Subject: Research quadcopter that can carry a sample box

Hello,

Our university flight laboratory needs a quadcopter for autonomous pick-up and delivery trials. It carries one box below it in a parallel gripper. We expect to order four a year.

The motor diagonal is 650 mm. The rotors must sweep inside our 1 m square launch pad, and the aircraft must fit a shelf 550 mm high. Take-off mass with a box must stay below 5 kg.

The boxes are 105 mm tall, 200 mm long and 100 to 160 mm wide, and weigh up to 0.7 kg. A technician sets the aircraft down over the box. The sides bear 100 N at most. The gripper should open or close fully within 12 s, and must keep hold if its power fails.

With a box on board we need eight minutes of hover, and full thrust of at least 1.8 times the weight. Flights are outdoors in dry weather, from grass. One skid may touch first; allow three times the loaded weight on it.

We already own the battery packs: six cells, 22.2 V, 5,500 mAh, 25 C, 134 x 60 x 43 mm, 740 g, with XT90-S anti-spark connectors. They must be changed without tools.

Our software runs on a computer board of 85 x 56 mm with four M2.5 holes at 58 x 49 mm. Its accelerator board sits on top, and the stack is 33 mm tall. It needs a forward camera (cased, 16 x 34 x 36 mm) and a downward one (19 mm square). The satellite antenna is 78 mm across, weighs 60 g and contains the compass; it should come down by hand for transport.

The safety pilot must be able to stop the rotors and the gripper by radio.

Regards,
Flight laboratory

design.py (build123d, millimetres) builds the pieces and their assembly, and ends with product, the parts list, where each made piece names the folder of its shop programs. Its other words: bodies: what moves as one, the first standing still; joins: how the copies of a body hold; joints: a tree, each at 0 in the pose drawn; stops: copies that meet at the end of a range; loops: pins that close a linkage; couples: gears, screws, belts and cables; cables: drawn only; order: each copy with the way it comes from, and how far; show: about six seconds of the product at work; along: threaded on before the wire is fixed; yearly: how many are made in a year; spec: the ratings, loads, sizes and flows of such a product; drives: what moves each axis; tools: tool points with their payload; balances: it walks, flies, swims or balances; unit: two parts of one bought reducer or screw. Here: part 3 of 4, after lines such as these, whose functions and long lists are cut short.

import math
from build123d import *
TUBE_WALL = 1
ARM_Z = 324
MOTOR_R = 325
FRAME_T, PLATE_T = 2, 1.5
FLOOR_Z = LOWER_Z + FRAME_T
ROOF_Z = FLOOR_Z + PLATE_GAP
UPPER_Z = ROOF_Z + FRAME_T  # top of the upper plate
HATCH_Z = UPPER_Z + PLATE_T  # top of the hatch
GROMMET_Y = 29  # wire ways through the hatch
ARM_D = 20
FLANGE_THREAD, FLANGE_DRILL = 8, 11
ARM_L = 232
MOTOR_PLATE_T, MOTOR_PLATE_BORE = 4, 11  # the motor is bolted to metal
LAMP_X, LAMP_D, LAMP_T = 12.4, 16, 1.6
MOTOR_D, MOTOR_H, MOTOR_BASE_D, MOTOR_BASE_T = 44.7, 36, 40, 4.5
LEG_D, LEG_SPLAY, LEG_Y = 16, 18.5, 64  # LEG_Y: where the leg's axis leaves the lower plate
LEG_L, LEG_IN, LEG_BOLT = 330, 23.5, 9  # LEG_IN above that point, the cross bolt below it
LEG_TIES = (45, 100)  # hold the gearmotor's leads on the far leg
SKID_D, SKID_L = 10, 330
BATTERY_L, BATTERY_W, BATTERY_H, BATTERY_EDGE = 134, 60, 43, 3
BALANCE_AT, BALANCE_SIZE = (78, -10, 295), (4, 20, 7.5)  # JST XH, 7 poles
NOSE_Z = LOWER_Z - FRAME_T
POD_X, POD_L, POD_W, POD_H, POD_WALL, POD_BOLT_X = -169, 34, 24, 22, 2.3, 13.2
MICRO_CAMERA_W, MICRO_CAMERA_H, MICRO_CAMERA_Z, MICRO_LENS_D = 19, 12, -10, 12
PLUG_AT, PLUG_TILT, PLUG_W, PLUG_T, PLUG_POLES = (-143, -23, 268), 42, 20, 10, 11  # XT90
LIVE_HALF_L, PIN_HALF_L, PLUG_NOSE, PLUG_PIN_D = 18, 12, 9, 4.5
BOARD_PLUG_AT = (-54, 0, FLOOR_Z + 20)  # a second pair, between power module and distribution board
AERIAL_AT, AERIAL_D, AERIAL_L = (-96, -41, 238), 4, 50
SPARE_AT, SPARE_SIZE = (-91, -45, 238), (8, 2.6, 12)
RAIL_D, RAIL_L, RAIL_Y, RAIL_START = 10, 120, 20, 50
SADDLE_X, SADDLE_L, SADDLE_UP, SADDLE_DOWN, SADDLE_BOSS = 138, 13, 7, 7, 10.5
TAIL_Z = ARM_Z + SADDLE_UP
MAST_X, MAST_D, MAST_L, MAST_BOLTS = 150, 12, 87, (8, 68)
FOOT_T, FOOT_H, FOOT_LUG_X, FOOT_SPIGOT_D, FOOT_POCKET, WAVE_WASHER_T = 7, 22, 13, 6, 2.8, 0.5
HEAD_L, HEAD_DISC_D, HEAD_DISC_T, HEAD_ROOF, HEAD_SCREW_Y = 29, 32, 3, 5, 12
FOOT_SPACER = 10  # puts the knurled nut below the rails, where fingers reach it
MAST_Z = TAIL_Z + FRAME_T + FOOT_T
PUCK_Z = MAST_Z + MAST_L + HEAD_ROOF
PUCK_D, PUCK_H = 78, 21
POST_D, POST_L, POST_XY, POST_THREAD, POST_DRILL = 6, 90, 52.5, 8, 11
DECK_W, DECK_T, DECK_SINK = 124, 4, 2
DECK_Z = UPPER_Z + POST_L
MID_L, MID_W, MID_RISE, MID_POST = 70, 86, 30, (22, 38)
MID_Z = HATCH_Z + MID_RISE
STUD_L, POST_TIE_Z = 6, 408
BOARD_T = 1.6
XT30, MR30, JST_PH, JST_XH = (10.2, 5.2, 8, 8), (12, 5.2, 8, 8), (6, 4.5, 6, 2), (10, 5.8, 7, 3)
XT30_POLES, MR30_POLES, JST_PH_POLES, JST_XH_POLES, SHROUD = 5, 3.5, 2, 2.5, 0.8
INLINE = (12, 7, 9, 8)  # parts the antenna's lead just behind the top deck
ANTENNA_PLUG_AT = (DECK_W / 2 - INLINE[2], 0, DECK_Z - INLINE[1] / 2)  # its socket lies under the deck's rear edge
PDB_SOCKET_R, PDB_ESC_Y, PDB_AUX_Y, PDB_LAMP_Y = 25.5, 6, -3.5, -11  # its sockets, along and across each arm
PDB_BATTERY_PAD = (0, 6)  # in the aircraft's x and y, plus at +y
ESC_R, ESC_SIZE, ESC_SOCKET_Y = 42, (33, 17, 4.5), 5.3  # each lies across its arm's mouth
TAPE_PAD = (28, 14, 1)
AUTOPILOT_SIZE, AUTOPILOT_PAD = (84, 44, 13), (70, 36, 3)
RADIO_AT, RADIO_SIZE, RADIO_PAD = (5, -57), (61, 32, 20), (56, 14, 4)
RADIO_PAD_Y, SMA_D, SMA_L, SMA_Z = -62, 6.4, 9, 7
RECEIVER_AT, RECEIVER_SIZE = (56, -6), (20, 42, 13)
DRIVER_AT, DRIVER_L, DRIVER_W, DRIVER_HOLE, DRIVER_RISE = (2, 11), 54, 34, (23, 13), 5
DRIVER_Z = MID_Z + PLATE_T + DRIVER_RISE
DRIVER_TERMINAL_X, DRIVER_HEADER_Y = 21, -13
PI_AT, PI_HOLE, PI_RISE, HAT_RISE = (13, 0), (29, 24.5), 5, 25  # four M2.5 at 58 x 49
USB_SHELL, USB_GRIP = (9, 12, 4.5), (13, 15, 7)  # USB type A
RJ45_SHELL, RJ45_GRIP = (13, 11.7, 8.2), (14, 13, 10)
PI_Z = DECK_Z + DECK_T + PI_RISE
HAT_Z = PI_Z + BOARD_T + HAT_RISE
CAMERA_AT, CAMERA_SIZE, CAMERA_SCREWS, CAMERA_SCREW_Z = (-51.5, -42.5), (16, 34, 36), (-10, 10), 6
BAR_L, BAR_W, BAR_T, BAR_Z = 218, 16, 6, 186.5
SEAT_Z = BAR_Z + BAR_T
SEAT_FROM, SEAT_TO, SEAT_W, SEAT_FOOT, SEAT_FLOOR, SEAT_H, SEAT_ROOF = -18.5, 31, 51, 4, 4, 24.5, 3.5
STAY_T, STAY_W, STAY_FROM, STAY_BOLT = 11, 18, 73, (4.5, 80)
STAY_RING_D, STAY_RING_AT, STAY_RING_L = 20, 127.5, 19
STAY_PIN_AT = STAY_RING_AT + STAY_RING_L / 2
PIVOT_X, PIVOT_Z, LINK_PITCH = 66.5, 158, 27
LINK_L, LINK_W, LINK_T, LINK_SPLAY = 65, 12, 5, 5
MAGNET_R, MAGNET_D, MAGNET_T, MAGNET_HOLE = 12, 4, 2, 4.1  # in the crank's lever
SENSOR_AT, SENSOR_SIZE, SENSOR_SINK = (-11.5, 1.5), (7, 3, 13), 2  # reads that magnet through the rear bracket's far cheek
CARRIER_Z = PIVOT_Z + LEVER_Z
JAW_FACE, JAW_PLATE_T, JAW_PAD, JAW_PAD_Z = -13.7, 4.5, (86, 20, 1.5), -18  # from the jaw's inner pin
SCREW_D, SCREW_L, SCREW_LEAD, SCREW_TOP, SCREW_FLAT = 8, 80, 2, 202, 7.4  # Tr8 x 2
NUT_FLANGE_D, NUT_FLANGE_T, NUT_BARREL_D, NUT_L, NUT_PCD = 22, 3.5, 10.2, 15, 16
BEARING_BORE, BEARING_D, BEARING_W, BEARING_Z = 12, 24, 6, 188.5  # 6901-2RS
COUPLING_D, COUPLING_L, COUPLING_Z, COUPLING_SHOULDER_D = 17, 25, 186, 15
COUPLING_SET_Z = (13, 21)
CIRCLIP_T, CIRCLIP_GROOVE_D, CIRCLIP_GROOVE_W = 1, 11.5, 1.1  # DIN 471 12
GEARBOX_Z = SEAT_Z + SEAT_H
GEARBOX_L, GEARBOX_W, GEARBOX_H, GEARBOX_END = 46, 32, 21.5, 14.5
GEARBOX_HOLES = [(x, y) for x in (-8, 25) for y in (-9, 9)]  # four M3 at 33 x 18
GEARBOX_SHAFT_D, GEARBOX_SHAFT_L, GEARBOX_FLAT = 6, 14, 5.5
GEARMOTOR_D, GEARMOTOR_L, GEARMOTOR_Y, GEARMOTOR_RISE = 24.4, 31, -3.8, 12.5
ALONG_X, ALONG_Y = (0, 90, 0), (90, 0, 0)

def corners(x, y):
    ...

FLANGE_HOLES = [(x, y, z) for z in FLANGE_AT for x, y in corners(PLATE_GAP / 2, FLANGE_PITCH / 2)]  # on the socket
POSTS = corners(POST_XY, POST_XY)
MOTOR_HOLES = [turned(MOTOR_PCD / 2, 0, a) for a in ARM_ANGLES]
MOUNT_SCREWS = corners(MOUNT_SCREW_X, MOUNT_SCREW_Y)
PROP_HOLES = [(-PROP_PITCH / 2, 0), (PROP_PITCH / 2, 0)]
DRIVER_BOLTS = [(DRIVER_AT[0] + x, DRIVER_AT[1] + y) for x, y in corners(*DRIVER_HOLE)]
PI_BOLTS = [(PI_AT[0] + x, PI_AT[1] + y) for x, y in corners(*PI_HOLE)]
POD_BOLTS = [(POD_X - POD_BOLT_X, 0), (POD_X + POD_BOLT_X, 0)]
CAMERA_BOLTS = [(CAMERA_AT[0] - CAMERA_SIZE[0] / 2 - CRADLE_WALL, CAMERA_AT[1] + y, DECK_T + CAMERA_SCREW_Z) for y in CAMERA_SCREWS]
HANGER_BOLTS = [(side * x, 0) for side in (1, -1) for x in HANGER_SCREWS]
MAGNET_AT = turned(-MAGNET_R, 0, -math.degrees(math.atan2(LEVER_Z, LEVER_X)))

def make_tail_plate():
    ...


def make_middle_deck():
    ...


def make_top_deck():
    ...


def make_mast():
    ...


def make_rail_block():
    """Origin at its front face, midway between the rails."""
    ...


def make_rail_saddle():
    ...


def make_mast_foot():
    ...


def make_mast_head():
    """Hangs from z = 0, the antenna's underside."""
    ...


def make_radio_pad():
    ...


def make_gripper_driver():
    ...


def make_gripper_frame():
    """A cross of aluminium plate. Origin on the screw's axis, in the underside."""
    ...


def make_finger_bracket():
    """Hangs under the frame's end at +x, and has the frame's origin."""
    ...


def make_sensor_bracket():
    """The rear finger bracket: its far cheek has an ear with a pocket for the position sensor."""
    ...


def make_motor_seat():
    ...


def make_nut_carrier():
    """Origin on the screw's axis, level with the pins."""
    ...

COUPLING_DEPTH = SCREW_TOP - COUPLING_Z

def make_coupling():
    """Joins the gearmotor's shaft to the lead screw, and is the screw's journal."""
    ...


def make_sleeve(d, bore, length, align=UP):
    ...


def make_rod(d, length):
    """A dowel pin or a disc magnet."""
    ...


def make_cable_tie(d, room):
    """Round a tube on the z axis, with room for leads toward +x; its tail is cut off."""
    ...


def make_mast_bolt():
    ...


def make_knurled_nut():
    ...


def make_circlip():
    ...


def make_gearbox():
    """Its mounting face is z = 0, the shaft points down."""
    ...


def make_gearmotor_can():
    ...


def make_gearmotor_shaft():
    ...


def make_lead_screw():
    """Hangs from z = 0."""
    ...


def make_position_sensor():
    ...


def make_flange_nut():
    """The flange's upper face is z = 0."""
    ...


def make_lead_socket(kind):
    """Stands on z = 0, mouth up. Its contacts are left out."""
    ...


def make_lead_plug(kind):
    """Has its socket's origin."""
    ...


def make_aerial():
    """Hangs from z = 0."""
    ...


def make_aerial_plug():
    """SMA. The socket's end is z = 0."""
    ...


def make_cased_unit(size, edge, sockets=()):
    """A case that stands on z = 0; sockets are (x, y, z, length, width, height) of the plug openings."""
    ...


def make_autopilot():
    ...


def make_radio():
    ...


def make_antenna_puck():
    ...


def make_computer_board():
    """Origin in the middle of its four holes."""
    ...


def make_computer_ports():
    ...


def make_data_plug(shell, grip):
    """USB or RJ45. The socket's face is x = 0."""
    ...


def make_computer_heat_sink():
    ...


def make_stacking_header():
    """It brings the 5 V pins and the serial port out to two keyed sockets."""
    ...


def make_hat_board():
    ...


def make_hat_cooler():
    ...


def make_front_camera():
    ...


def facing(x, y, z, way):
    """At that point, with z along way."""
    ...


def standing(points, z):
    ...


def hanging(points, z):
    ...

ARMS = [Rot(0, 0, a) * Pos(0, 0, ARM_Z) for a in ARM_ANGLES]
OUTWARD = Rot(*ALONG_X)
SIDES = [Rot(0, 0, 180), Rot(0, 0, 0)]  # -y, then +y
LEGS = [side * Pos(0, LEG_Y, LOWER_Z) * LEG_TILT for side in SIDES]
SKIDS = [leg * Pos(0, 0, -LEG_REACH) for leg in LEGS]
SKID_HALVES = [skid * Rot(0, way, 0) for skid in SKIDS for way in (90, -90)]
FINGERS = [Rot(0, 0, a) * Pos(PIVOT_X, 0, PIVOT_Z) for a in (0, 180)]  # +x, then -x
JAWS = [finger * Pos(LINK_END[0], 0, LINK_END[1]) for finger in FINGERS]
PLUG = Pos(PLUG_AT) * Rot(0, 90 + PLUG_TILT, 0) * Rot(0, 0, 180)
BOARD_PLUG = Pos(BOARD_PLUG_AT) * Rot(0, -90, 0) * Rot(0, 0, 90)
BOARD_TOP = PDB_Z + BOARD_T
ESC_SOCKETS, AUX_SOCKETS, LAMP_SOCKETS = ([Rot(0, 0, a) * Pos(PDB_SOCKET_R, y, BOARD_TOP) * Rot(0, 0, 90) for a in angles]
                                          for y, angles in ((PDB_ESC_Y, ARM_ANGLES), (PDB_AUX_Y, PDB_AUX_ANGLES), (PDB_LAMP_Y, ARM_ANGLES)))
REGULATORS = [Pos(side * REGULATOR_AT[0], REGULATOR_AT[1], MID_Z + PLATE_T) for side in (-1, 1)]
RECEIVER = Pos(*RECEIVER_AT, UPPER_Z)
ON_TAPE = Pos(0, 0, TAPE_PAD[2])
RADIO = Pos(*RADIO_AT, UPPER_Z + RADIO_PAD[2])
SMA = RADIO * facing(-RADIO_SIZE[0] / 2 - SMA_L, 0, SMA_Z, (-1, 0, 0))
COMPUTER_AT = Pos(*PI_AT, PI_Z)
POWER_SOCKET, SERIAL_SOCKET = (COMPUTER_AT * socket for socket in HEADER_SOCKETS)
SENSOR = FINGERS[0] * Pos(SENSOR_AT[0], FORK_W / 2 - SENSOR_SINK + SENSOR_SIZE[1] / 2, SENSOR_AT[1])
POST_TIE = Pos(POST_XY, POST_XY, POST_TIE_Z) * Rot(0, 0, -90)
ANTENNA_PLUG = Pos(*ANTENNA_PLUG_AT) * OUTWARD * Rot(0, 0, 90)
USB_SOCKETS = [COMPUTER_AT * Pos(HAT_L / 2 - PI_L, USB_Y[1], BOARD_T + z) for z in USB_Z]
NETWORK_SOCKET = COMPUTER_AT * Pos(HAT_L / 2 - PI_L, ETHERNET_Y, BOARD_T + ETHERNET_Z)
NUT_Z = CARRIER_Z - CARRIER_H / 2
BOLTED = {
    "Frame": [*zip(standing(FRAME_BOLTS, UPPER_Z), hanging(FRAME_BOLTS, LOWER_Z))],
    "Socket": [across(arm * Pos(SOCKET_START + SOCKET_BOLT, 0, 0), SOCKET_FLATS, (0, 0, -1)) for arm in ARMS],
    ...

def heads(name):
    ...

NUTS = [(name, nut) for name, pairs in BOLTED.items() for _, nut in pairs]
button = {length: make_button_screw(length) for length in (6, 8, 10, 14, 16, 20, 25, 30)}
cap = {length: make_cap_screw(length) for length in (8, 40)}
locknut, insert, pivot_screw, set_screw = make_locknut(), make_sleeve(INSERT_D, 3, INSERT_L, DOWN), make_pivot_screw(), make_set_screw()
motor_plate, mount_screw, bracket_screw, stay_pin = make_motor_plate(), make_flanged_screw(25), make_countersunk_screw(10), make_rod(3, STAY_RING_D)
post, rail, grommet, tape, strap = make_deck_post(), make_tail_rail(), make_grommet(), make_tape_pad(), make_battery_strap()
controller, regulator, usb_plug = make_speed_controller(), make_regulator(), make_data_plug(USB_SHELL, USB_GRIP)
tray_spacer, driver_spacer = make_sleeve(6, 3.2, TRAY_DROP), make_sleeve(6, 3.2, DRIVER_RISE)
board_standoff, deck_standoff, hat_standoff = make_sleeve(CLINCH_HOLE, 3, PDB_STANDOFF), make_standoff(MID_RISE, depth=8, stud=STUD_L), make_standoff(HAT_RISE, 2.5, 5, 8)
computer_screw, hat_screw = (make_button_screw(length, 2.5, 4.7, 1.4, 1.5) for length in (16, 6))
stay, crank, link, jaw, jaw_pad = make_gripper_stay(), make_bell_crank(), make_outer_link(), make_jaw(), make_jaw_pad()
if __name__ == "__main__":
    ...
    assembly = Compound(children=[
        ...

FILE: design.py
        Pos(0, 0, HATCH_Z + AUTOPILOT_PAD[2]) * make_autopilot(),  # Autopilot-1
        Pos(RADIO_AT[0], RADIO_PAD_Y, UPPER_Z) * make_radio_pad(),  # Radio pad-1
        RADIO * make_radio(),  # Telemetry radio-1
        SMA * make_aerial_plug(),  # Aerial plug-1
        Pos(AERIAL_AT) * make_aerial(),  # Aerial-1
        Pos(SPARE_AT) * make_cased_unit(SPARE_SIZE, 0.6),  # Spare socket-1
        RECEIVER * ON_TAPE * make_cased_unit(RECEIVER_SIZE, 2, [(0, -17, 13, 14, 3, 8)]),  # Receiver-1
        *[p * deck_standoff for p in standing(corners(*MID_POST), HATCH_Z)],  # Deck standoff
        Pos(0, 0, MID_Z) * make_middle_deck(),  # Middle deck-1
        REGULATORS[0] * ON_TAPE * regulator,  # Computer regulator-1
        REGULATORS[1] * ON_TAPE * Rot(0, 0, 180) * regulator,  # Gripper regulator-1
        Pos(*DRIVER_AT, DRIVER_Z) * make_gripper_driver(),  # Gripper driver-1
        *[p * driver_spacer for p in standing(DRIVER_BOLTS, MID_Z + PLATE_T)],  # Driver spacer
        *[p * post for p in standing(POSTS, UPPER_Z)],  # Deck post
        POST_TIE * make_cable_tie(POST_D, 3.3),  # Post cable tie-1
        Pos(0, 0, DECK_Z) * make_top_deck(),  # Top deck-1
        *[p * button[8] for p in hanging(POSTS, ROOF_Z) + standing(corners(*MID_POST), MID_Z + PLATE_T) + standing(POSTS, DECK_Z + DECK_T - DECK_SINK)],  # Deck screw
        COMPUTER_AT * make_computer_board(),  # Computer board-1
        COMPUTER_AT * make_computer_ports(),  # Computer ports-1
        COMPUTER_AT * make_computer_heat_sink(),  # Computer heat sink-1
        *[p * usb_plug for p in USB_SOCKETS],  # USB plug
        NETWORK_SOCKET * make_data_plug(RJ45_SHELL, RJ45_GRIP),  # Network plug-1
        SERIAL_SOCKET * make_lead_plug(JST_XH),  # Serial plug-1
        COMPUTER_AT * make_stacking_header(),  # Stacking header-1
        Pos(*PI_AT, HAT_Z) * make_hat_board(),  # Accelerator board-1
        Pos(*PI_AT, HAT_Z) * make_hat_cooler(),  # Accelerator cooler-1
        *[p * hat_standoff for p in standing(PI_BOLTS, PI_Z + BOARD_T)],  # Computer standoff
        *[p * computer_screw for p in hanging(PI_BOLTS, DECK_Z)],  # Computer screw
        *[p * hat_screw for p in standing(PI_BOLTS, HAT_Z + BOARD_T)],  # Accelerator screw
        Pos(*CAMERA_AT, DECK_Z + DECK_T) * make_front_camera(),  # Front camera-1
        *[facing(x, y, DECK_Z + z, (-1, 0, 0)) * button[6] for x, y, z in CAMERA_BOLTS],  # Front camera screw
        Pos(RAIL_START, 0, ARM_Z) * make_rail_block(),  # Rail block-1
        *[Pos(RAIL_START, y, ARM_Z) * OUTWARD * rail for y in (-RAIL_Y, RAIL_Y)],  # Tail rail
        Pos(SADDLE_X, 0, ARM_Z) * make_rail_saddle(),  # Rail saddle-1
        Pos(0, 0, TAIL_Z) * make_tail_plate(),  # Tail plate-1
        Pos(MAST_X, 0, TAIL_Z + FRAME_T) * make_mast_foot(),  # Mast foot-1
        Pos(MAST_X + FOOT_LUG_X, 0, MAST_Z - FOOT_POCKET) * make_mast_bolt(),  # Foot bolt-1
        Pos(MAST_X + FOOT_LUG_X, 0, TAIL_Z - FOOT_SPACER) * make_sleeve(8, 4.3, FOOT_SPACER),  # Foot spacer-1
        Pos(MAST_X + FOOT_LUG_X, 0, TAIL_Z - FOOT_SPACER - WAVE_WASHER_T) * make_sleeve(9, 4.3, WAVE_WASHER_T),  # Wave washer-1
        Pos(MAST_X + FOOT_LUG_X, 0, TAIL_Z - FOOT_SPACER - WAVE_WASHER_T) * Rot(180, 0, 0) * make_knurled_nut(),  # Knurled nut-1
        Pos(MAST_X, 0, MAST_Z) * make_mast(),  # Mast-1
        Pos(MAST_X, 0, PUCK_Z) * make_mast_head(),  # Mast head-1
        Pos(MAST_X, 0, PUCK_Z) * make_antenna_puck(),  # Satellite antenna-1
        ANTENNA_PLUG * make_lead_socket(INLINE),  # Antenna socket-1
        ANTENNA_PLUG * make_lead_plug(INLINE),  # Antenna plug-1
        *[p * button[8] for p in hanging([(MAST_X, -HEAD_SCREW_Y), (MAST_X, HEAD_SCREW_Y)], PUCK_Z - HEAD_DISC_T)],  # Antenna screw
        *[side * Pos(0, 0, BAR_Z) * stay for side in SIDES],  # Gripper stay
        *[leg * Pos(-STAY_RING_D / 2, 0, -STAY_PIN_AT) * OUTWARD * stay_pin for leg in LEGS],  # Stay pin
        *[p * button[16] for p in hanging(corners(*STAY_BOLT), BAR_Z - STAY_T)],  # Stay screw
        Pos(0, 0, BAR_Z) * make_gripper_frame(),  # Gripper frame-1
        Pos(0, 0, BAR_Z) * make_sensor_bracket(),  # Sensor bracket-1
        Pos(0, 0, BAR_Z) * Rot(0, 0, 180) * make_finger_bracket(),  # Finger bracket-1
        *[p * bracket_screw for p in standing(HANGER_BOLTS, SEAT_Z)],  # Bracket screw
        SENSOR * make_position_sensor(),  # Position sensor-1
        FINGERS[0] * Pos(MAGNET_AT[0], LINK_T / 2, MAGNET_AT[1]) * Rot(*ALONG_Y) * make_rod(MAGNET_D, MAGNET_T),  # Crank magnet-1
        Pos(0, 0, SEAT_Z) * make_motor_seat(),  # Motor seat-1
        Pos(0, 0, GEARBOX_Z) * make_gearbox(),  # Worm gearbox-1
        Pos(0, 0, GEARBOX_Z) * make_gearmotor_can(),  # Gripper motor-1
        Pos(0, 0, GEARBOX_Z) * make_gearmotor_shaft(),  # Gearbox shaft-1
        *[p * cap[8] for p in hanging(GEARBOX_HOLES, GEARBOX_Z - SEAT_ROOF)],  # Gearbox screw
        Pos(0, 0, COUPLING_Z) * make_coupling(),  # Coupling-1

        *[facing(flat + 5, 0, COUPLING_Z + z, (1, 0, 0)) * set_screw for flat, z in zip((SCREW_FLAT - SCREW_D / 2, GEARBOX_FLAT - GEARBOX_SHAFT_D / 2), COUPLING_SET_Z)],  # Set screw
        Pos(0, 0, BEARING_Z) * make_sleeve(BEARING_D, 16.4, BEARING_W),  # Bearing outer ring-1
        Pos(0, 0, BEARING_Z) * make_sleeve(15.8, BEARING_BORE, BEARING_W),  # Bearing inner ring-1
        Pos(0, 0, BEARING_Z - CIRCLIP_T) * make_circlip(),  # Circlip-1
        Pos(0, 0, SCREW_TOP) * make_lead_screw(),  # Lead screw-1
        Pos(0, 0, NUT_Z) * make_flange_nut(),  # Flange nut-1
        Pos(0, 0, CARRIER_Z) * make_nut_carrier(),  # Nut carrier-1
        *[p * button[20] for p in heads("Carrier")],  # Carrier bolt
        *[finger * crank for finger in FINGERS],  # Bell crank
        *[finger * Pos(LINK_PITCH, 0, 0) * Rot(0, -LINK_SPLAY, 0) * link for finger in FINGERS],  # Outer link
        *[p * jaw for p in JAWS],  # Jaw
        *[p * Pos(JAW_FACE, 0, JAW_PAD_Z) * Rot(0, -90, 0) * Rot(0, 0, 90) * jaw_pad for p in JAWS],  # Jaw pad
        *[p * pivot_screw for p in heads("Pivot")],  # Pivot bolt
        *[p * cap[40] for p in heads("Frame")],  # Frame bolt
        *[p * button[30] for p in heads("Socket")],  # Socket bolt
        *[p * button[30] for p in heads("Leg")],  # Leg bolt
        *[p * button[16] for p in heads("Tee")],  # Tee bolt
        *[p * button[25] for p in heads("Skid")],  # Skid bolt
        *[p * button[14] for p in heads("Tray")],  # Tray bolt
        *[p * button[10] for p in heads("Nose")],  # Nose bolt
        *[p * button[25] for p in heads("Saddle")],  # Saddle bolt
        *[p * button[20] for p in heads("Mast")],  # Mast bolt
        *[p * button[14] for p in heads("Driver")],  # Driver bolt
        *[p * button[16] for p in heads("Seat")],  # Seat bolt
        *[p * locknut for _, p in NUTS],  # Locknut
        *[p * insert for p in standing(POD_BOLTS, NOSE_Z) + standing(HANGER_BOLTS, BAR_Z)],  # Insert
    ])


# ================================================================ wiring
INSULATION = {"red": "#d02020", "black": "#161616", "white": "#e8e8e8", "yellow": "#e8c020", "green": "#18a070", "blue": "#2060c8", "orange": "#e87820", "grey": "#70747a"}


def lead(d, colour, *route, place=Location(), bend=8):
    """A cable along straight runs whose corners are rounded, to bend diameters at most."""
    points = [(place * Pos(p)).position for p in route]
    runs = [b - a for a, b in zip(points, points[1:])]
    ways = [run.normalized() for run in runs]
    turns = [0, *[math.tan(math.radians(a.get_angle(b)) / 2) for a, b in zip(ways, ways[1:])], 0]
    radii = [run.length / max(a + b, 1e-6) for run, a, b in zip(runs, turns, turns[1:])]
    through = [(points[0], ways[0])]
    for k in range(1, len(runs)):
        back = turns[k] * min(radii[k - 1], radii[k], bend * d)
        through += [(points[k] - ways[k - 1] * back, ways[k - 1]), (points[k] + ways[k] * back, ways[k])]
    through.append((points[-1], ways[-1]))
    kept = [a for a, b in zip(through, through[1:]) if (b[0] - a[0]).length > 0.5] + through[-1:]
    return {"d": d, "finish": f"{INSULATION[colour]} plastic", "through": [["airframe", [round(v, 2) for v in p], [round(v, 3) for v in way]] for p, way in kept]}


def arm_wiring(arm):
    """The speed controller's supply, the motor's three phases and the lamp's two leads. Each stands up from its plug in a loop, so that the plug can be drawn."""
    board, esc, tip = BOARD_TOP - ARM_Z, ESC_TOP - ARM_Z, MOTOR_R
    supply, phases, small = board + sum(XT30[2:]), esc + sum(MR30[2:]), board + sum(JST_PH[2:])
    cables = []
    for side, colour, end in ((1, "red", (38.5, 15.3)), (-1, "black", (40, 8.5))):
        start = (PDB_SOCKET_R, PDB_ESC_Y + side * XT30_POLES / 2)
        cables.append(lead(2.4, colour, (*start, supply), (*start, supply + 7.3), (*end, supply + 7.3), (*end, esc), place=arm))
    for k, y, z in ((1, 4.2, -3.5), (0, 3.6, 0), (-1, -4.2, -3.5)):
        r, pin, out = ESC_R - ESC_SOCKET_Y, k * MR30_POLES, 2.1 * k
        cables.append(lead(1.7, "black", (r, pin, phases), (r, pin, phases + 5.5), (r + 11, pin, phases + 5.5), (r + 11, pin, -3.5), (98, pin, -3.5), (120, y, z), (tip - 50, y, z),
                           (tip - 20, out, 3.5), (tip + 2, out, 3.5), (tip + 12, out, 13.2), (tip + 20, out, 13.2), (tip + 33.5, out, 8.5), (tip + 33.5, out, 25),
                           (tip + MOTOR_BASE_D / 2, out, 17.6), place=arm, bend=4))
    for side, colour, z in ((1, "red", 3), (-1, "black", 1)):
        y = PDB_LAMP_Y + side * JST_PH_POLES / 2
        cables.append(lead(1.2, colour, (PDB_SOCKET_R, y, small), (PDB_SOCKET_R, y, 4), (44, y, 4), (55, -4.2, z), (tip - 50, -4.2, z), (tip - 10, side, -2), (tip + LAMP_X, side, -2), place=arm))
    return cables


def point_of(place, *local):
    return tuple((place * Pos(local)).position)


def pole(place, z, side):
    """A contact of an XT90; side 1 is plus."""
    return point_of(place, side * PLUG_POLES / 2, 0, z)


def lashing(shift):
    """One figure of eight round the near T-joint."""
    turn = ((11, 0, -8.7), (11, 9, -8.7), (7, 12.5, 3), (0, 14.5, 10), (-20, 9, 19), (-20, -8, 29), (-6, -11.5, 29), (6, -11.5, 29), (20, -8, 29), (20, 9, 19),
            (0, 17, 3), (-7, 9.5, -8.7), (-7, -10, -8.7), (-9, -15.5, 4), (12, -15.5, 4), (11, -10, -8.7), (11, 0, -8.7))
    return {**lead(2.4, "blue", *[(x, y, z + shift) if z > 0 else (x + math.copysign(1, x) * shift, y, z) for x, y, z in turn], place=SKIDS[0]), "finish": f"{INSULATION['blue']} fabric"}


ESC_TOP = FLOOR_Z + TAPE_PAD[2] + ESC_SIZE[2]
SOCKET_Z, TERMINAL_Z = HATCH_Z + AUTOPILOT_PAD[2] + AUTOPILOT_SIZE[2] - 2, DRIVER_Z + BOARD_T + 3
REGULATOR_Z = MID_Z + PLATE_T + TAPE_PAD[2] + 1.5
LEAD_ENDS = [point_of(socket, -USB_GRIP[0], 0, 0) for socket in USB_SOCKETS]
TAG_X, TAG_Z = GEARBOX_L - GEARBOX_END + GEARMOTOR_L + 4, GEARBOX_Z + GEARMOTOR_RISE
# Rails:
#   22.2 V, 88 A peak, to which the autopilot limits it, 21 A in hover and 26 A with the payload: battery - XT90-S (the isolator; the pack has the female half) - power module - XT90 - distribution board, in 10 and 12 AWG.
#     Four capacitors on that board take the speed controllers' ripple current; the isolator's resistor charges them as it is plugged in.
#   22.2 V, 22 A each, fused 30 A: distribution board - XT30 - speed controllers 1 to 4 (45 A) - MR30 - three 18 AWG PTFE leads through each arm - motors.
#   22.2 V, 18 mA each, fused 0.5 A: distribution board - JST PH - lamps.
#   5.2 V, 3 A: power module - autopilot, which feeds receiver, telemetry radio, satellite antenna and the gripper's position sensor through their leads.
#   5 V, 5 A: 2 A fuse - JST PH - computer regulator - XT30 on the stacking header - computer, which feeds both cameras by USB.
#   12 V, 2 A: 2 A fuse - JST PH - gripper regulator - gripper driver (cut-off switch, then a DRV8871 limited to 0.25 A, which the motor bears for good) - gearmotor.
# Gripper: the autopilot drives it, at the word of the pilot or the computer, and reads the jaws' opening from the position sensor. It stops 1 mm of the nut short
#   of either end; jaws that stand still before that have hold of something, and are driven up again every 10 s while they carry it.
# Stop: the arming switch in the antenna, the receiver's kill channel and the failsafes make the autopilot cut the four signal leads and let go of
#   its RUN line, which switches off the 12 V on the gripper driver.
# The pack has no cut-out, which would drop the aircraft: the power module reports its voltage and the autopilot lands at 3.5 V a cell. It is charged off the aircraft.
CABLES = [
    lead(4.5, "red", (-BATTERY_L / 2, -23, 260), (-112, -23, 247.5), pole(PLUG, LIVE_HALF_L, 1)),
    lead(4.5, "black", (-BATTERY_L / 2, -17, 258), (-121, -23, 240.8), pole(PLUG, LIVE_HALF_L, -1)),
    lead(3.6, "red", pole(PLUG, -PIN_HALF_L, 1), (-170, -25, 299.5), (-140, -26, 299.5)),
    lead(3.6, "black", pole(PLUG, -PIN_HALF_L, -1), (-179, -22, 293.5), (-140, -20, 293.5)),
    *[lead(3.6, colour, (-108, y - 4, 294), (-93, y, 294), (-93, y, BOARD_PLUG_AT[2]), pole(BOARD_PLUG, LIVE_HALF_L, side), bend=3.4)
      for side, y, colour in ((1, -13, "red"), (-1, -17, "black"))],
    *[lead(3.6, colour, pole(BOARD_PLUG, -PIN_HALF_L, side), (PDB_BATTERY_PAD[0], side * PDB_BATTERY_PAD[1], BOARD_PLUG_AT[2]),
           (PDB_BATTERY_PAD[0], side * PDB_BATTERY_PAD[1], BOARD_TOP), bend=3.4)
      for side, colour in ((1, "red"), (-1, "black"))],
    *[cable for arm in ARMS for cable in arm_wiring(arm)],
    *[lead(1.4, "white", (x * 13.5, y * 37.5, ESC_TOP), (x * 13.5, y * 37.5, 327), (x * 3.5, y * GROMMET_Y, 327),
           (x * 3.5, y * GROMMET_Y, SOCKET_Z + 13), (x * 30, y * 15, SOCKET_Z + 13), (x * 30, y * 15, SOCKET_Z), bend=4)
      for x, y in corners(1, 1)],  # speed controllers' signals
    *[lead(1.4, colour, point_of(socket, side * JST_PH_POLES / 2, 0, sum(JST_PH[2:])), point_of(socket, side * JST_PH_POLES / 2, 0, 19), (to * 1.2, 2.4 * side - GROMMET_Y, BOARD_TOP + 19),
           (to * 1.2, 2.4 * side - 33, MID_Z + 17 - 2 * side), (to * 5, -18 - 3 * side, MID_Z + 17 - 2 * side), (to * 5, -18 - 3 * side, REGULATOR_Z + 1.5), bend=3.5)
      for socket, to in zip(AUX_SOCKETS, (-1, 1)) for side, colour in ((1, "red"), (-1, "black"))],  # to the two regulators
    *[lead(1.8, colour, (-32, -18 + dy, REGULATOR_Z), (-46, -18 + dy, REGULATOR_Z), (-30, -36 + dy, 404), (29 + dy, -45, 412), (29 + dy, -46, 450),
           point_of(POWER_SOCKET, math.copysign(XT30_POLES / 2, dy), 0, 25), point_of(POWER_SOCKET, math.copysign(XT30_POLES / 2, dy), 0, sum(XT30[2:])))
      for dy, colour in ((2, "red"), (-2, "black"))],  # 5 V to the computer
    *[lead(1.6, colour, (32, -18 + dy, REGULATOR_Z), (45 - dy, -18 + dy, REGULATOR_Z), (45 - dy, DRIVER_AT[1] - dy, TERMINAL_Z), (DRIVER_AT[0] + DRIVER_TERMINAL_X, DRIVER_AT[1] - dy, TERMINAL_Z))
      for dy, colour in ((2.5, "red"), (-2.5, "black"))],  # 12 V to the gripper driver
    *[lead(1.8, colour, (DRIVER_AT[0] - DRIVER_TERMINAL_X, DRIVER_AT[1] + dy, TERMINAL_Z), (-46 + dy, DRIVER_AT[1] + dy, TERMINAL_Z), (-32 + dy, 58, 374), (-4 + dy, 87, 352), (12 + dy, 87, 298),
           *[point_of(LEGS[1], LEG_D / 2 + 0.9, 0.75 * dy, -below) for below in (LEG_TIES[0] - 12, LEG_TIES[1] + 13)],
           (96, 6 + dy, 195), (124, dy, 204), (84, GEARMOTOR_Y, TAG_Z + tag), (TAG_X, GEARMOTOR_Y, TAG_Z + tag), bend=5)
      for dy, tag, colour in ((-2.5, -8, "red"), (2.5, 8, "black"))],  # down the leg to the gearmotor
    lead(1.6, "black", (30, 5, SOCKET_Z), (30, 5, 367), (44, 30, 367), (22, 60, 360), (16, 87, 350), (14, 87, 298),
         *[point_of(LEGS[1], LEG_D / 2 + 0.9, 0, -below) for below in (LEG_TIES[0] - 12, LEG_TIES[1] + 13)],
         point_of(SENSOR, 0, 24, 28), point_of(SENSOR, 0, 14, 0), point_of(SENSOR, 0, SENSOR_SIZE[1] / 2, 0), bend=5),  # and to the position sensor
    lead(2, "yellow", (30, -5, SOCKET_Z), (30, -5, 367), (41.5, -2, 367), (41.5, -2, 402), (DRIVER_AT[0], DRIVER_AT[1] + DRIVER_HEADER_Y, 402),
         (DRIVER_AT[0], DRIVER_AT[1] + DRIVER_HEADER_Y, DRIVER_Z + BOARD_T), bend=4),  # autopilot to gripper driver: IN1, IN2, ground and RUN
    *[lead(1.4, colour, point_of(SERIAL_SOCKET, dx, 0, sum(JST_XH[2:])), point_of(SERIAL_SOCKET, dx, 0, 22), (dx + 16, -46, 452),
           (dx + 22, -44, 424), (42 + dx / 2, 5 + dx / 2, 398), (38.5, 5 + dx, SOCKET_Z))
      for dx, colour in ((-JST_XH_POLES, "yellow"), (0, "green"), (JST_XH_POLES, "black"))],  # computer's serial port to the autopilot
    lead(2, "white", (-108, -16, 297), (-96.5, -14, 297), (-96.5, -14, 345), (-62, -5, 372), (-38.5, -5, 372), (-38.5, -5, SOCKET_Z), bend=4),  # power module to autopilot
    lead(2.6, "white", (POD_X, 0, NOSE_Z - 4), (POD_X, 0, 312), (-112, 4, 310), (-86, 2, 346), (-72, -1, 400), (-72, *LEAD_ENDS[0][1:]), LEAD_ENDS[0], bend=3.2),  # down camera
    lead(2.2, "black", (CAMERA_AT[0], -29.5, 463.5), (CAMERA_AT[0], -15, 463.5), (-69, -15, 462), (-69, *LEAD_ENDS[1][1:]), LEAD_ENDS[1]),  # front camera
    lead(3.2, "black", (MAST_X - PUCK_D / 2, 0, PUCK_Z + 9), (95, 0, ANTENNA_PLUG_AT[2]), point_of(ANTENNA_PLUG, 0, 0, sum(INLINE[2:]))),  # satellite antenna, to its plug
    lead(3.2, "black", ANTENNA_PLUG_AT, (-16, 4, 427), (-40, 15, 398), (-38.5, 15, SOCKET_Z)),  # and on to the autopilot
    lead(1.6, "red", (56, -23, 353), (56, -23, 370), (38.5, -15, 370), (38.5, -15, SOCKET_Z)),  # receiver
    lead(1.8, "orange", (34, -57, 350), (44, -57, 350), (46, -32, 374), (38.5, -5, 374), (38.5, -5, SOCKET_Z)),  # telemetry radio
    lead(1.8, "black", point_of(SMA, 0, 0, 5), point_of(SMA, 0, 0, 11.5), (-46, -41, 360), (-86, -38, 350), (-92, -39, 290), (*AERIAL_AT[:2], 256), AERIAL_AT, bend=4),  # its coaxial lead
    *[lead(1.3, colour, (-18 + dz, -40, ESC_TOP), (-18 + dz, -40, ESC_TOP + 6), (-25, -50, 322 + dz), (-31, -90, 321 + dz), (-18, -90, 300 + dz), (8, -90, 303 + dz), (29, -90, 314 + dz),
           (25, -50, 322 + dz), (18 - dz, -40, ESC_TOP + 6), (18 - dz, -40, ESC_TOP))
      for dz, colour in ((-0.7, "blue"), (0.7, "white"))],  # from one near speed controller to the other, round the leg
    lead(1.6, "red", (-21, -42, ESC_TOP), (-21, -42, 326), (-25, -54, 328), (-31, -84, 332), (34, -84, 337), (32, -84, 320), (25, -54, 326), (21, -42, 326), (21, -42, ESC_TOP), bend=4),
    *[lead(2.6, colour, point_of(NETWORK_SOCKET, -RJ45_GRIP[0], -dx, 0), point_of(NETWORK_SOCKET, -RJ45_GRIP[0] - 10 + dx, -dx, 0), (-63.5 + dx, 44 - dx, 449), (14, 44 - dx, 449), (14 + dx, 44 - dx, 424),
           *[point_of(POST_TIE, 4.3, dx, z) for z in (16, -10)], (60 + dx, 40, 376), (38.5, 15 + dx, 378), (38.5, 15 + dx, SOCKET_Z), bend=3.2)
      for dx, colour in ((-1.35, "black"), (1.35, "white"))],  # the two pairs of the computer's network lead to the autopilot
    *[lead(1.2, colour, (BATTERY_L / 2, BALANCE_AT[1] + 2.5 * k, 288), (BALANCE_AT[0], BALANCE_AT[1] + 2.5 * k, 274), (BALANCE_AT[0], BALANCE_AT[1] + 2.5 * k, BALANCE_AT[2]))
      for k, colour in enumerate(("red", "orange", "yellow", "green", "blue", "white", "black"), -3)],  # the battery's balance lead
    *[lead(1.3, "grey", (66, y, 349), (92 + dx, y, 345), (96 + dx, y, 306), (134 + dx, y, 252), (150 + dx * 0.8, y, 222)) for y, dx in ((-4, 0), (4, 11))],  # the receiver's aerials
    *[lead(1.3, colour, (-38.5, -15 + dx, SOCKET_Z), (-38.5, -15 + dx, 368), (-60, -32 + dx, 366), (-88 + dx, -42, 348), (-90 + 3 * dx, -44, 285),
           (SPARE_AT[0] + dx, SPARE_AT[1], 262), (SPARE_AT[0] + dx, SPARE_AT[1], SPARE_AT[2] + SPARE_SIZE[2]))
      for dx, colour in ((-2, "yellow"), (0, "blue"), (2, "white"))],  # a spare port of the autopilot hangs at the nose
    *[lashing(shift) for shift in (-2.3, 0, 2.3)],
]


# ================================================================ pieces
def made(folder, material, finish, **more):
    return {"folder": folder, "material": material, "finish": finish, **more}


def bought(name, material, finish, grams, **more):
    return {"bought": name, "material": material, "finish": finish, "grams": grams, **more}


def thread(d, pitch, start, end, male=False):
    return {"male": male, "d": d, "pitch": pitch, "from": list(start), "to": list(end)}


def tapped(points, start, end):
    return [thread(3, 0.5, (x, y, start), (x, y, end)) for x, y in points]


def standoff(length, d=3, pitch=0.5, flats=5.5, depth=7.5, stud=0):
    name = f"hexagon standoff M{d} x {length}, {'male' if stud else 'female'}-female, {flats} across flats, aluminium"
    ends = [thread(d, pitch, (0, 0, 0), (0, 0, -stud or depth), male=stud > 0), thread(d, pitch, (0, 0, length), (0, 0, length - depth))]
    return bought(name, "aluminium", "black anodised", round(0.002 * flats**2 * length, 1), threads=ends)


def carbon_tube(d, length, grams, holes=""):
    return bought(f"roll-wrapped carbon tube {d} x {d - 2 * TUBE_WALL}, twill, cut to {length}{holes} by the supplier", "carbon composite", CARBON, grams)


ALUMINIUM, NYLON = "aluminium 6061-T6", "PA12"
CARBON, BLACK, ANODISED = "#1b1c1e plastic", "#232427 plastic", "black anodised"
MOTOR = "brushless outrunner motor 4014, 360 KV, 22.2 V 22 A, shaft 4, 18 slots, 24 N42SH magnets"
GEARMOTOR = "worm gear motor 370 with flat gearbox 46 x 32 x 21.5, 12 V 0.3 A, 100 rpm, 0.18 N m, 6 mm flatted shaft"
LEAD_SCREW = "lead screw Tr8 x 2, 80 long, flatted end, with acetal flange nut, greased"
SCREW_BEARING = "sealed ball bearing 6901-2RS, 12 x 24 x 6, greased"
COMPUTER = "single-board computer 85 x 56, 5 V 12 W, with heat sink"
ACCELERATOR = "vision accelerator board 65 x 56, 5 V 3 W, with cooler and stacking header"
XT90 = "XT90 connector pair, 90 A"
ISOLATOR = "XT90-S anti-spark connector pair, 90 A"
STANDARD = {
    "Flange screw": "ISO4762 M3x8", "Motor screw": "ISO7380 M3x8", "Propeller screw": "ISO4762 M3x8", "Gearbox screw": "ISO4762 M3x8",
    "Down camera screw": "ISO4762 M2x6", "Pod screw": "ISO7380 M3x6", "Board screw": "ISO7380 M3x6", "Deck screw": "ISO7380 M3x8",
    "Computer screw": "ISO7380 M2.5x16", "Accelerator screw": "ISO7380 M2.5x6", "Front camera screw": "ISO7380 M3x6", "Antenna screw": "ISO7380 M3x8",
    "Stay screw": "ISO7380 M3x16", "Carrier bolt": "ISO7380 M3x20", "Frame bolt": "ISO4762 M3x40", "Socket bolt": "ISO7380 M3x30",
    "Leg bolt": "ISO7380 M3x30", "Tee bolt": "ISO7380 M3x16", "Skid bolt": "ISO7380 M3x25", "Tray bolt": "ISO7380 M3x14", "Nose bolt": "ISO7380 M3x10",
    "Saddle bolt": "ISO7380 M3x25", "Mast bolt": "ISO7380 M3x20", "Driver bolt": "ISO7380 M3x14", "Seat bolt": "ISO7380 M3x16", "Bracket screw": "ISO10642 M3x10",
    "Foot bolt": "ISO4017 M4x25", "Knurled nut": "DIN466 M4", "Wave washer": "DIN137 M4", "Set screw": "ISO4026 M4x5", "Locknut": "ISO10511 M3", "Insert": "INSERT M3x4",
    "Clinch nut": "CLINCH M3", "Board standoff": "STANDOFF M3x6", "Stay pin": "ISO2338 3x20", "Crank magnet": "MAGNET 4x2",
}
PIECES = {
    "Lower plate": made("lower_plate", ALUMINIUM, ANODISED),
    "Upper plate": made("upper_plate", ALUMINIUM, ANODISED),
    "Hatch": made("hatch", ALUMINIUM, ANODISED),
    "Battery tray": made("battery_tray", ALUMINIUM, ANODISED),
    "Nose plate": made("nose_plate", ALUMINIUM, ANODISED),
    "Tail plate": made("tail_plate", ALUMINIUM, ANODISED),
    "Middle deck": made("middle_deck", ALUMINIUM, ANODISED),
    "Top deck": made("top_deck", "PETG", BLACK),
    "Arm socket": made("arm_socket", ALUMINIUM, ANODISED, threads=[thread(3, 0.5, (x, y, z), (x - math.copysign(FLANGE_THREAD, x), y, z)) for x, y, z in FLANGE_HOLES]),
    "Motor plate": made("motor_plate", ALUMINIUM, ANODISED, threads=tapped(MOUNT_SCREWS, 0, MOTOR_PLATE_T)),
    "Deck post": made("deck_post", ALUMINIUM, ANODISED, threads=tapped([(0, 0)], 0, POST_THREAD) + tapped([(0, 0)], POST_L, POST_L - POST_THREAD)),
    "Tail rail": made("tail_rail", ALUMINIUM, ANODISED),
    "Mast": made("mast", ALUMINIUM, ANODISED),
    "Motor mount": made("motor_mount", NYLON, BLACK),
    "Mount cap": made("mount_cap", NYLON, BLACK),
    "Lamp lens": made("lamp_lens", "acrylic", "#e8ecf0 plastic"),
    "Leg bracket": made("leg_bracket", NYLON, BLACK),
    "Skid tee": made("skid_tee", NYLON, BLACK),
    "Camera pod": made("camera_pod", NYLON, "#8d9299 plastic"),
    "Rail block": made("rail_block", NYLON, BLACK),
    "Rail saddle": made("rail_saddle", NYLON, BLACK),
    "Mast foot": made("mast_foot", NYLON, BLACK),
    "Mast head": made("mast_head", NYLON, BLACK),
    "Tape pad": made("tape_pad", "foam", "dark grey foam"),
    "Autopilot pad": made("autopilot_pad", "foam", "dark grey foam"),
    "Radio pad": made("radio_pad", "foam", "dark grey foam"),
    "Battery pad": made("battery_pad", "foam", "dark grey foam"),
    "Jaw pad": made("jaw_pad", "rubber", "grey rubber"),
    "Distribution board": made("distribution_board", "FR4", "black plastic"),
    "Gripper driver": made("gripper_driver", "FR4", "red plastic"),
    "Gripper frame": made("gripper_frame", ALUMINIUM, ANODISED, threads=tapped(corners(*STAY_BOLT), 0, BAR_T)),
    "Finger bracket": made("finger_bracket", NYLON, BLACK),
    "Sensor bracket": made("sensor_bracket", NYLON, BLACK),
    "Motor seat": made("motor_seat", NYLON, BLACK),
    "Gripper stay": made("gripper_stay", NYLON, BLACK),
    "Nut carrier": made("nut_carrier", NYLON, BLACK),
    "Bell crank": made("bell_crank", ALUMINIUM, ANODISED),
    "Outer link": made("outer_link", NYLON, BLACK),
    "Jaw": made("jaw", NYLON, BLACK),
    "Coupling": made("coupling", ALUMINIUM, "aluminium", threads=[thread(4, 0.7, (COUPLING_D / 2, 0, z), (d / 2, 0, z)) for z, d in zip(COUPLING_SET_Z, (SCREW_D, GEARBOX_SHAFT_D))]),
    "Arm tube": carbon_tube(ARM_D, ARM_L, 21, " and cross drilled"),
    "Leg tube": carbon_tube(LEG_D, LEG_L, 24, " and cross drilled"),
    "Skid tube": carbon_tube(SKID_D, SKID_L, 14.5),
    "Motor base": bought(MOTOR, "aluminium", "aluminium", 17, threads=tapped(MOTOR_HOLES, 0, MOTOR_BASE_T)),
    "Motor stator": bought(MOTOR, "electrical steel", "dark grey steel", 54),
    "Motor windings": bought(MOTOR, "copper", "copper", 33),
    "Motor bearing": bought(MOTOR, "bearing steel", "steel", 1),
    "Motor bell": bought(MOTOR, "aluminium", "aluminium", 8, threads=tapped(PROP_HOLES, MOTOR_H, MOTOR_H - 5.5)),
    "Motor shaft": bought(MOTOR, "stainless steel", "steel", 4),
    "Motor flux ring": bought(MOTOR, "steel", "#2c2c30 paint", 16),
    "Motor magnet retainer": bought(MOTOR, "aluminium", "aluminium", 1.5),
    "Motor magnets": bought(MOTOR, "neodymium alloy", "nickel", 14.5),
    "Propeller CW": bought("propeller 15 x 5.5 inch, clockwise, carbon", "carbon composite", "#33373d plastic", 21),
    "Propeller CCW": bought("propeller 15 x 5.5 inch, anticlockwise, carbon", "carbon composite", "#33373d plastic", 21),
    "Speed controller": bought("brushless speed controller 45 A, 6 cells, with an MR30 socket", "FR4", "black plastic", 10.5),
    "Lamp": bought("LED lamp module 16 mm, 24 V 0.4 W", "aluminium", "white plastic", 1.5),
    "Motor plug": bought("MR30 connector, 3 poles, 30 A peak, on the motor's leads", "PA6", "#f0a81c plastic", 1.5),
    "Supply socket": bought("XT30 board connector, female, 30 A peak", "PA6", "#f0a81c plastic", 1.2),
    "Supply plug": bought("XT30 connector, male, 30 A peak, on a lead", "PA6", "#f0a81c plastic", 1),
    "Small socket": bought("JST PH board header, 2 poles, 2 A", "PA6", "white plastic", 0.15),
    "Small plug": bought("JST PH connector, 2 poles, 2 A, on a lead", "PA6", "white plastic", 0.15),
    "Serial plug": bought("JST XH connector, 3 poles, on a lead", "PA6", "black plastic", 0.4),
    "Antenna socket": bought("latched in-line connector, 10 poles, female, 1 A, on a lead", "PA6", "black plastic", 1.2),
    "Antenna plug": bought("latched in-line connector, 10 poles, male, 1 A, on a lead", "PA6", "black plastic", 1.3),
    "Leg cable tie": bought("nylon cable tie 2.5 wide, black, closed round a 16 mm tube and three leads", "PA6", "black plastic", 0.25),
    "Post cable tie": bought("nylon cable tie 2.5 wide, white, closed round a 6 mm post and two leads", "PA6", "white plastic", 0.2),
    "Mount screw": bought("flanged button head screw ISO 7380-2 M3 x 25", "stainless steel", "stainless steel", 1.6, threads=[thread(3, 0.5, (0, 0, 0), (0, 0, -25), male=True)]),
    "Arm wrap": bought("self-adhesive cloth tape, green, 25 wide", "fabric", "#00a383 fabric", 2.5),
    "Leg wrap": bought("self-adhesive cloth tape, green, 25 wide, for a leg", "fabric", "#00a383 fabric", 2),
    "Reflective tape": bought("self-adhesive reflective tape, 15 wide", "PET", "white plastic", 0.3),
    "Foam sleeve": bought("grooved foam skid sleeve 10 x 20 x 128", "foam", "black foam", 4, inside="#d81e46 plastic"),
    "Skid cap": bought("rubber end cap for 10 mm tube", "rubber", "black rubber", 0.8),
    "Battery": bought("lithium polymer battery pack, 6 cells, 22.2 V 5500 mAh 25 C, with balance lead", "lithium polymer", "#dcd8cc plastic", 740),
    "Battery strap": bought("hook-and-loop strap 20 x 260", "fabric", "black fabric", 5),
    "Battery socket": bought(ISOLATOR, "PA6", "#f0a81c plastic", 8),
    "Battery plug": bought(ISOLATOR, "PA6", "#3a3a3c plastic", 7),
    "Module socket": bought(XT90, "PA6", "#f0a81c plastic", 8),
    "Board plug": bought(XT90, "PA6", "#3a3a3c plastic", 7),
    "Balance plug": bought("JST XH plug, 7 poles, on the balance lead", "PA6", "white plastic", 1),
    "Power module": bought("power module 60 V 120 A, current sensor and 5.2 V 3 A regulator", "FR4", "#a9a79c plastic", 20),
    "Autopilot": bought("flight controller board, cased, with gyroscopes, accelerometers, compass and barometer, 5 V 2.5 W", "ABS", "#303236 plastic", 50),
    "Telemetry radio": bought("telemetry radio 868 MHz, 5 V 1 W, cased", "ABS", "black plastic", 35),
    "Aerial": bought("sleeved quarter-wave helical aerial 868 MHz, on a coaxial lead", "PVC", "black plastic", 3),
    "Aerial plug": bought("SMA plug, crimped on the aerial's coaxial lead", "brass", "gold", 2.5),
    "Spare socket": bought("servo connector, 3 poles, on a lead", "PA6", "black plastic", 0.4),
    "Receiver": bought("radio control receiver 2.4 GHz, 5 V 0.5 W, two aerials", "ABS", "#e6dede plastic", 14),
    "Satellite antenna": bought("satellite receiver and compass 78 mm, with arming switch and two brass inserts, 5 V 1 W", "ASA", "#262b33 plastic", 60,
                                threads=tapped([(0, -HEAD_SCREW_Y), (0, HEAD_SCREW_Y)], 0, 6)),
    "Computer regulator": bought("step-down regulator module, 5 V 5 A", "FR4", "#2a55a0 plastic", 8),
    "Gripper regulator": bought("step-down regulator module, 12 V 2 A", "FR4", "#2a55a0 plastic", 8),
    "Computer board": bought(COMPUTER, "FR4", "#2f7d46 plastic", 26),
    "Computer ports": bought(COMPUTER, "steel", "nickel", 18),
    "Computer heat sink": bought(COMPUTER, "aluminium", "aluminium", 12),
    "USB plug": bought("USB type A plug, moulded onto its lead", "PVC", "black plastic", 3),
    "Network plug": bought("RJ45 plug, moulded onto its lead", "PVC", "black plastic", 2.5),
    "Accelerator board": bought(ACCELERATOR, "FR4", "#2f7d46 plastic", 12),
    "Accelerator cooler": bought(ACCELERATOR, "aluminium", ANODISED, 14),
    "Stacking header": bought(ACCELERATOR, "PBT", "black plastic", 6),
    "Front camera": bought("USB camera, cased, 5 V 2 W", "aluminium", "#34363a paint", 30,
                           threads=[thread(3, 0.5, (-CAMERA_SIZE[0] / 2, y, CAMERA_SCREW_Z), (6 - CAMERA_SIZE[0] / 2, y, CAMERA_SCREW_Z)) for y in CAMERA_SCREWS]),
    "Down camera": bought("USB micro camera 19 x 19, 5 V 0.6 W", "ABS", "black plastic", 8,
                          threads=[thread(2, 0.4, (0, side * MICRO_CAMERA_W / 2, 0), (0, side * (MICRO_CAMERA_W / 2 - 4), 0)) for side in (-1, 1)]),
    "Worm gearbox": bought(GEARMOTOR, "zinc alloy", "zinc alloy", 95, threads=tapped(GEARBOX_HOLES, 0, 5)),
    "Gripper motor": bought(GEARMOTOR, "nickel steel", "nickel", 52),
    "Gearbox shaft": bought(GEARMOTOR, "steel", "steel", 8),
    "Lead screw": bought(LEAD_SCREW, "stainless steel 304", "steel", 26, threads=[thread(SCREW_D, SCREW_LEAD, (0, 0, -COUPLING_DEPTH - 1), (0, 0, -SCREW_L), male=True)]),
    "Flange nut": bought(LEAD_SCREW, "acetal (POM)", "black plastic", 2, threads=[thread(SCREW_D, SCREW_LEAD, (0, 0, -NUT_FLANGE_T - 1.5), (0, 0, NUT_L - NUT_FLANGE_T - 1.5))]),
    "Bearing outer ring": bought(SCREW_BEARING, "bearing steel", "steel", 7),
    "Bearing inner ring": bought(SCREW_BEARING, "bearing steel", "steel", 4),
    "Position sensor": bought("two-axis Hall sensor for a 10 mm stroke, analogue, potted 7 x 3 x 13, 5 V 8 mA, with a lead of three cores", "epoxy", "black plastic", 0.6),
    "Pivot bolt": bought("shoulder screw 4 x 12, M3, low head", "alloy steel 12.9", "blackened steel", 2.1, threads=[thread(3, 0.5, (0, 0, 0), (0, 0, -5), male=True)]),
    "Circlip": bought("shaft circlip DIN 471 12 x 1, groove 11.5 x 1.1", "spring steel", "blackened spring steel", 0.5, flexible=True),
    "Grommet": bought("rubber grommet for a 16 mm hole, 16 x 12, 2 mm panel", "rubber", "black rubber", 1, flexible=True),
    "Tray spacer": bought("aluminium round spacer M3 x 5, plain, outside 6", "aluminium", "plain aluminium", 0.27),
    "Foot spacer": bought("aluminium round spacer M4 x 10, plain, outside 8", "aluminium", "plain aluminium", 1),
    "Driver spacer": bought("round spacer M3 x 5, bore 3.2, outside 6, nylon", "PA6", "white plastic", 0.12),
    "Deck standoff": standoff(MID_RISE, depth=8, stud=STUD_L),
    "Computer standoff": standoff(HAT_RISE, 2.5, 0.45, 5, 8),
    **{name: {"bought": size, **({"finish": "stainless steel"} if size.startswith("ISO") else {})} for name, size in STANDARD.items()},
}


# ================================================================ order of assembly
def copies(name, count, group=0):
    """The names of count copies, from the group-th such set."""
    return [f"{name}-{group * count + k + 1}" for k in range(count)]


def nuts(name, count=None, group=0):
    names = [f"Locknut-{k + 1}" for k, (kind, _) in enumerate(NUTS) if kind == name]
    return names[group * count:(group + 1) * count] if count else names


def put(names, way, travel=30):
    return {"put": [names] if isinstance(names, str) else names, "from": [round(v, 4) for v in way], "travel": travel}


def way_of(place, local=(0, 0, 1)):
    return tuple((place * Pos(local)).position - place.position)


def bolt_up(name, count, group=0, travel=32):
    """Bolts that lie side by side, then their locknuts."""
    head, nut = BOLTED[name][group * count]
    return [put(copies(f"{name} bolt", count, group), way_of(head), travel), put(nuts(name, count, group), way_of(nut), 6)]


def turning_parts(k):
    return [f"Motor {part}-{k + 1}" for part in ("bell", "shaft", "flux ring", "magnet retainer", "magnets")]


def propeller(k):
    return f"Propeller {'CCW' if k % 2 else 'CW'}-{k // 2 + 1}"


TOP, BOTTOM, AFT, FORE = (0, 0, 1), (0, 0, -1), (1, 0, 0), (-1, 0, 0)


def arm_steps(k):
    """The arm is built aside, and is screwed to the lower plate as soon as it lies there."""
    n = k + 1
    return [{"group": f"arm {n}", "steps": [
        {"put": [f"Motor plate-{n}"]},
        put([f"Motor base-{n}", f"Motor stator-{n}", f"Motor windings-{n}", *copies("Motor bearing", 2, k), *turning_parts(k)], TOP),
        put(copies("Motor screw", 4, k), BOTTOM), put(f"Motor mount-{n}", BOTTOM),
        put(f"Arm tube-{n}", BOTTOM), put(f"Lamp-{n}", BOTTOM), put(f"Lamp lens-{n}", BOTTOM), put(f"Mount cap-{n}", BOTTOM),
        put(copies("Mount screw", 4, k), BOTTOM),
        put(f"Arm socket-{n}", way_of(ARMS[k], FORE), 60),
        *bolt_up("Socket", 1, k),
        {"put": [f"Arm wrap-{n}"], "in_place": "wound"}, {"put": [f"Reflective tape-{n}"], "in_place": "wound"}]},
        put(f"@arm {n}", TOP, 60), put(copies("Flange screw", 4, k), BOTTOM, 12)]


def leg_steps(k):
    n, down, along = k + 1, way_of(LEGS[k], BOTTOM), way_of(LEGS[k], AFT)
    slide = [step for j in (2 * k, 2 * k + 1) for step in (put(f"Foam sleeve-{j + 1}", way_of(SKID_HALVES[j]), 150), put(f"Skid cap-{j + 1}", way_of(SKID_HALVES[j]), 15))]
    return [
        put(f"Leg bracket-{n}", way_of(SIDES[k], (0, 1, 0)), 45), *bolt_up("Frame", 4, k, 42),
        {"group": f"leg {n}", "steps": [
            {"put": [f"Leg tube-{n}"]}, put(f"Gripper stay-{n}", way_of(LEGS[k]), 185), put(f"Stay pin-{n}", along, 22), {"put": [f"Leg wrap-{n}"], "in_place": "wound"}]},
        put(f"@leg {n}", down, 50), *bolt_up("Leg", 1, k),
        {"group": f"skid {n}", "steps": [{"put": [f"Skid tee-{n}"]}, put(f"Skid tube-{n}", along, 190), *slide]},
        put(f"@skid {n}", down), *bolt_up("Skid", 1, k), *bolt_up("Tee", 2, k)]


def finger_steps(k):
    n, side = k + 1, (1 - 2 * k, 0, 0)
    return [put("Bell crank-2" if k else "@rear crank", BOTTOM, 40), *bolt_up("Pivot", 1, 5 * k + 1, 20), *bolt_up("Pivot", 1, 5 * k, 20),
            put(f"Outer link-{n}", side), *bolt_up("Pivot", 1, 5 * k + 2, 20),
            put(f"Jaw-{n}", BOTTOM), *bolt_up("Pivot", 1, 5 * k + 3, 20), *bolt_up("Pivot", 1, 5 * k + 4, 20),
            put(f"Jaw pad-{n}", (2 * k - 1, 0, 0), 10)]


ORDER = [
    {"put": ["Lower plate-1"]},
    put(copies("Board standoff", 4), BOTTOM, 10),
    put(copies("Tray spacer", 4), BOTTOM), put("Battery tray-1", BOTTOM), *bolt_up("Tray", 4),
    {"group": "nose", "steps": [
        {"put": ["Nose plate-1"]}, put("Grommet-3", TOP, 8), put("Tape pad-7", BOTTOM), put("Power module-1", BOTTOM),
        {"group": "pod", "steps": [
            {"put": ["Camera pod-1"]}, put(copies("Insert", 2), TOP, 8), put("Down camera-1", TOP),
            put("Down camera screw-1", (0, -1, 0), 10), put("Down camera screw-2", (0, 1, 0), 10)]},
        put("@pod", BOTTOM), put(copies("Pod screw", 2), TOP)]},

    put("@nose", BOTTOM), *bolt_up("Nose", 4),
    *[step for k in range(4) for step in arm_steps(k)],
    put(copies("Tape pad", 4), TOP), put(copies("Speed controller", 4), TOP),
    {"group": "board", "steps": [{"put": ["Distribution board-1"]}, put([*copies("Supply socket", 4), *copies("Small socket", 6)], TOP, 10)]},
    put("@board", TOP, 40), put(copies("Board screw", 4), TOP),
    put([*copies("Supply plug", 4), *copies("Small plug", 6), *copies("Motor plug", 4)], TOP, 12), put(["Module socket-1", "Board plug-1"], TOP),
    {"group": "upper frame", "steps": [
        {"put": ["Upper plate-1"]}, put(copies("Clinch nut", 4), BOTTOM, 8), put(copies("Deck post", 4), TOP), put(copies("Deck screw", 4), BOTTOM)]},
    put("@upper frame", TOP), put(copies("Flange screw", 16, 1), TOP, 12),
    {"group": "rails", "steps": [{"put": ["Rail block-1"]}, put(copies("Tail rail", 2), AFT, 40)]},
    put("@rails", AFT, 40), *bolt_up("Frame", 2, 4, 42),
    *leg_steps(0), *leg_steps(1),
    {"group": "hatch", "steps": [{"put": ["Hatch-1"]}, put(copies("Grommet", 2), TOP, 8), put("Autopilot pad-1", TOP), put("Autopilot-1", TOP)]},
    put("@hatch", TOP, 100), put(copies("Deck standoff", 4), TOP),
    put("Radio pad-1", TOP), put("Telemetry radio-1", TOP), put("Aerial plug-1", FORE, 8), put("Tape pad-8", TOP), put("Receiver-1", TOP),
    {"group": "middle deck", "steps": [
        {"put": ["Middle deck-1"]}, put(copies("Driver spacer", 4), TOP), put("Gripper driver-1", TOP), *bolt_up("Driver", 4),
        put(["Tape pad-5", "Tape pad-6"], TOP), put(["Computer regulator-1", "Gripper regulator-1"], TOP)]},
    put("@middle deck", TOP, 70), put(copies("Deck screw", 4, 1), TOP),
    {"group": "top deck", "steps": [
        {"put": ["Top deck-1"]}, put("Antenna socket-1", BOTTOM, 10), put(["Computer board-1", "Computer ports-1", "Computer heat sink-1"], TOP), put(copies("Computer standoff", 4), TOP), put(copies("Computer screw", 4), BOTTOM),
        put(["Accelerator board-1", "Accelerator cooler-1", "Stacking header-1"], TOP), put(copies("Accelerator screw", 4), TOP)]},
    put("@top deck", TOP), put(copies("Deck screw", 4, 2), TOP), put("Front camera-1", TOP), put(copies("Front camera screw", 2), FORE, 12),
    put([*copies("USB plug", 2), "Network plug-1"], FORE, 15), put(["Supply plug-5", "Serial plug-1"], (0, -1, 0), 6),
    put("Rail saddle-1", AFT, 45), put("Tail plate-1", TOP), *bolt_up("Saddle", 2),
    {"group": "mast", "steps": [
        {"put": ["Mast head-1"]}, put("Satellite antenna-1", TOP), put(copies("Antenna screw", 2), BOTTOM), put("Mast-1", BOTTOM), *bolt_up("Mast", 1, 1),
        put("Mast foot-1", BOTTOM), put("Foot bolt-1", TOP, 30), *bolt_up("Mast", 1, 0)]},
    put("@mast", TOP), put("Foot spacer-1", BOTTOM, 22), put("Wave washer-1", BOTTOM, 15), put("Knurled nut-1", BOTTOM, 15),
    put("Antenna plug-1", AFT, 15),
    {"group": "gripper", "steps": [
        {"put": ["Gripper frame-1"]},
        {"group": "rear bracket", "steps": [{"put": ["Sensor bracket-1"]}, put(copies("Insert", 2, 1), TOP, 8), put("Position sensor-1", (0, 1, 0), 8)]},
        put("@rear bracket", BOTTOM), put(copies("Bracket screw", 2), TOP, 12),
        {"group": "front bracket", "steps": [{"put": ["Finger bracket-1"]}, put(copies("Insert", 2, 2), TOP, 8)]},
        put("@front bracket", BOTTOM), put(copies("Bracket screw", 2, 1), TOP, 12),
        put(["Bearing outer ring-1", "Bearing inner ring-1"], TOP, 12), put("Coupling-1", TOP), put("Circlip-1", BOTTOM, 10),
        {"group": "screw", "steps": [{"put": ["Lead screw-1", "Flange nut-1"]}, put("Nut carrier-1", TOP, 45), *bolt_up("Carrier", 4)]},
        put("@screw", BOTTOM), put("Set screw-1", AFT, 10),
        {"group": "gearmotor", "steps": [
            {"put": ["Motor seat-1"]}, put(["Worm gearbox-1", "Gripper motor-1", "Gearbox shaft-1"], TOP), put(copies("Gearbox screw", 4), BOTTOM)]},
        put("@gearmotor", TOP), *bolt_up("Seat", 4), put("Set screw-2", AFT),
        {"group": "rear crank", "steps": [{"put": ["Bell crank-1"]}, put("Crank magnet-1", (0, 1, 0), 5)]},
        *finger_steps(0), *finger_steps(1)]},
    {"put": ["@gripper"], "path": [[0, 0, 4], [260, 0, 0]]}, put(copies("Stay screw", 4), BOTTOM, 16),
    put("Battery pad-1", BOTTOM, 5), put("Battery-1", AFT, 150), {"put": copies("Battery strap", 2), "in_place": "wound"},
    put(["Battery plug-1", "Battery socket-1"], BOTTOM), put("Balance plug-1", AFT), put(["Aerial-1", "Spare socket-1"], BOTTOM),
    {"put": [*copies("Leg cable tie", 2), "Post cable tie-1"], "in_place": "tied"},
    *[step for k in range(4) for step in (put(propeller(k), TOP), put(copies("Propeller screw", 2, k), TOP))],
]


# ================================================================ the product
def pivot(k):
    return [f"Pivot bolt-{k + 1}", *nuts("Pivot", 1, k)]
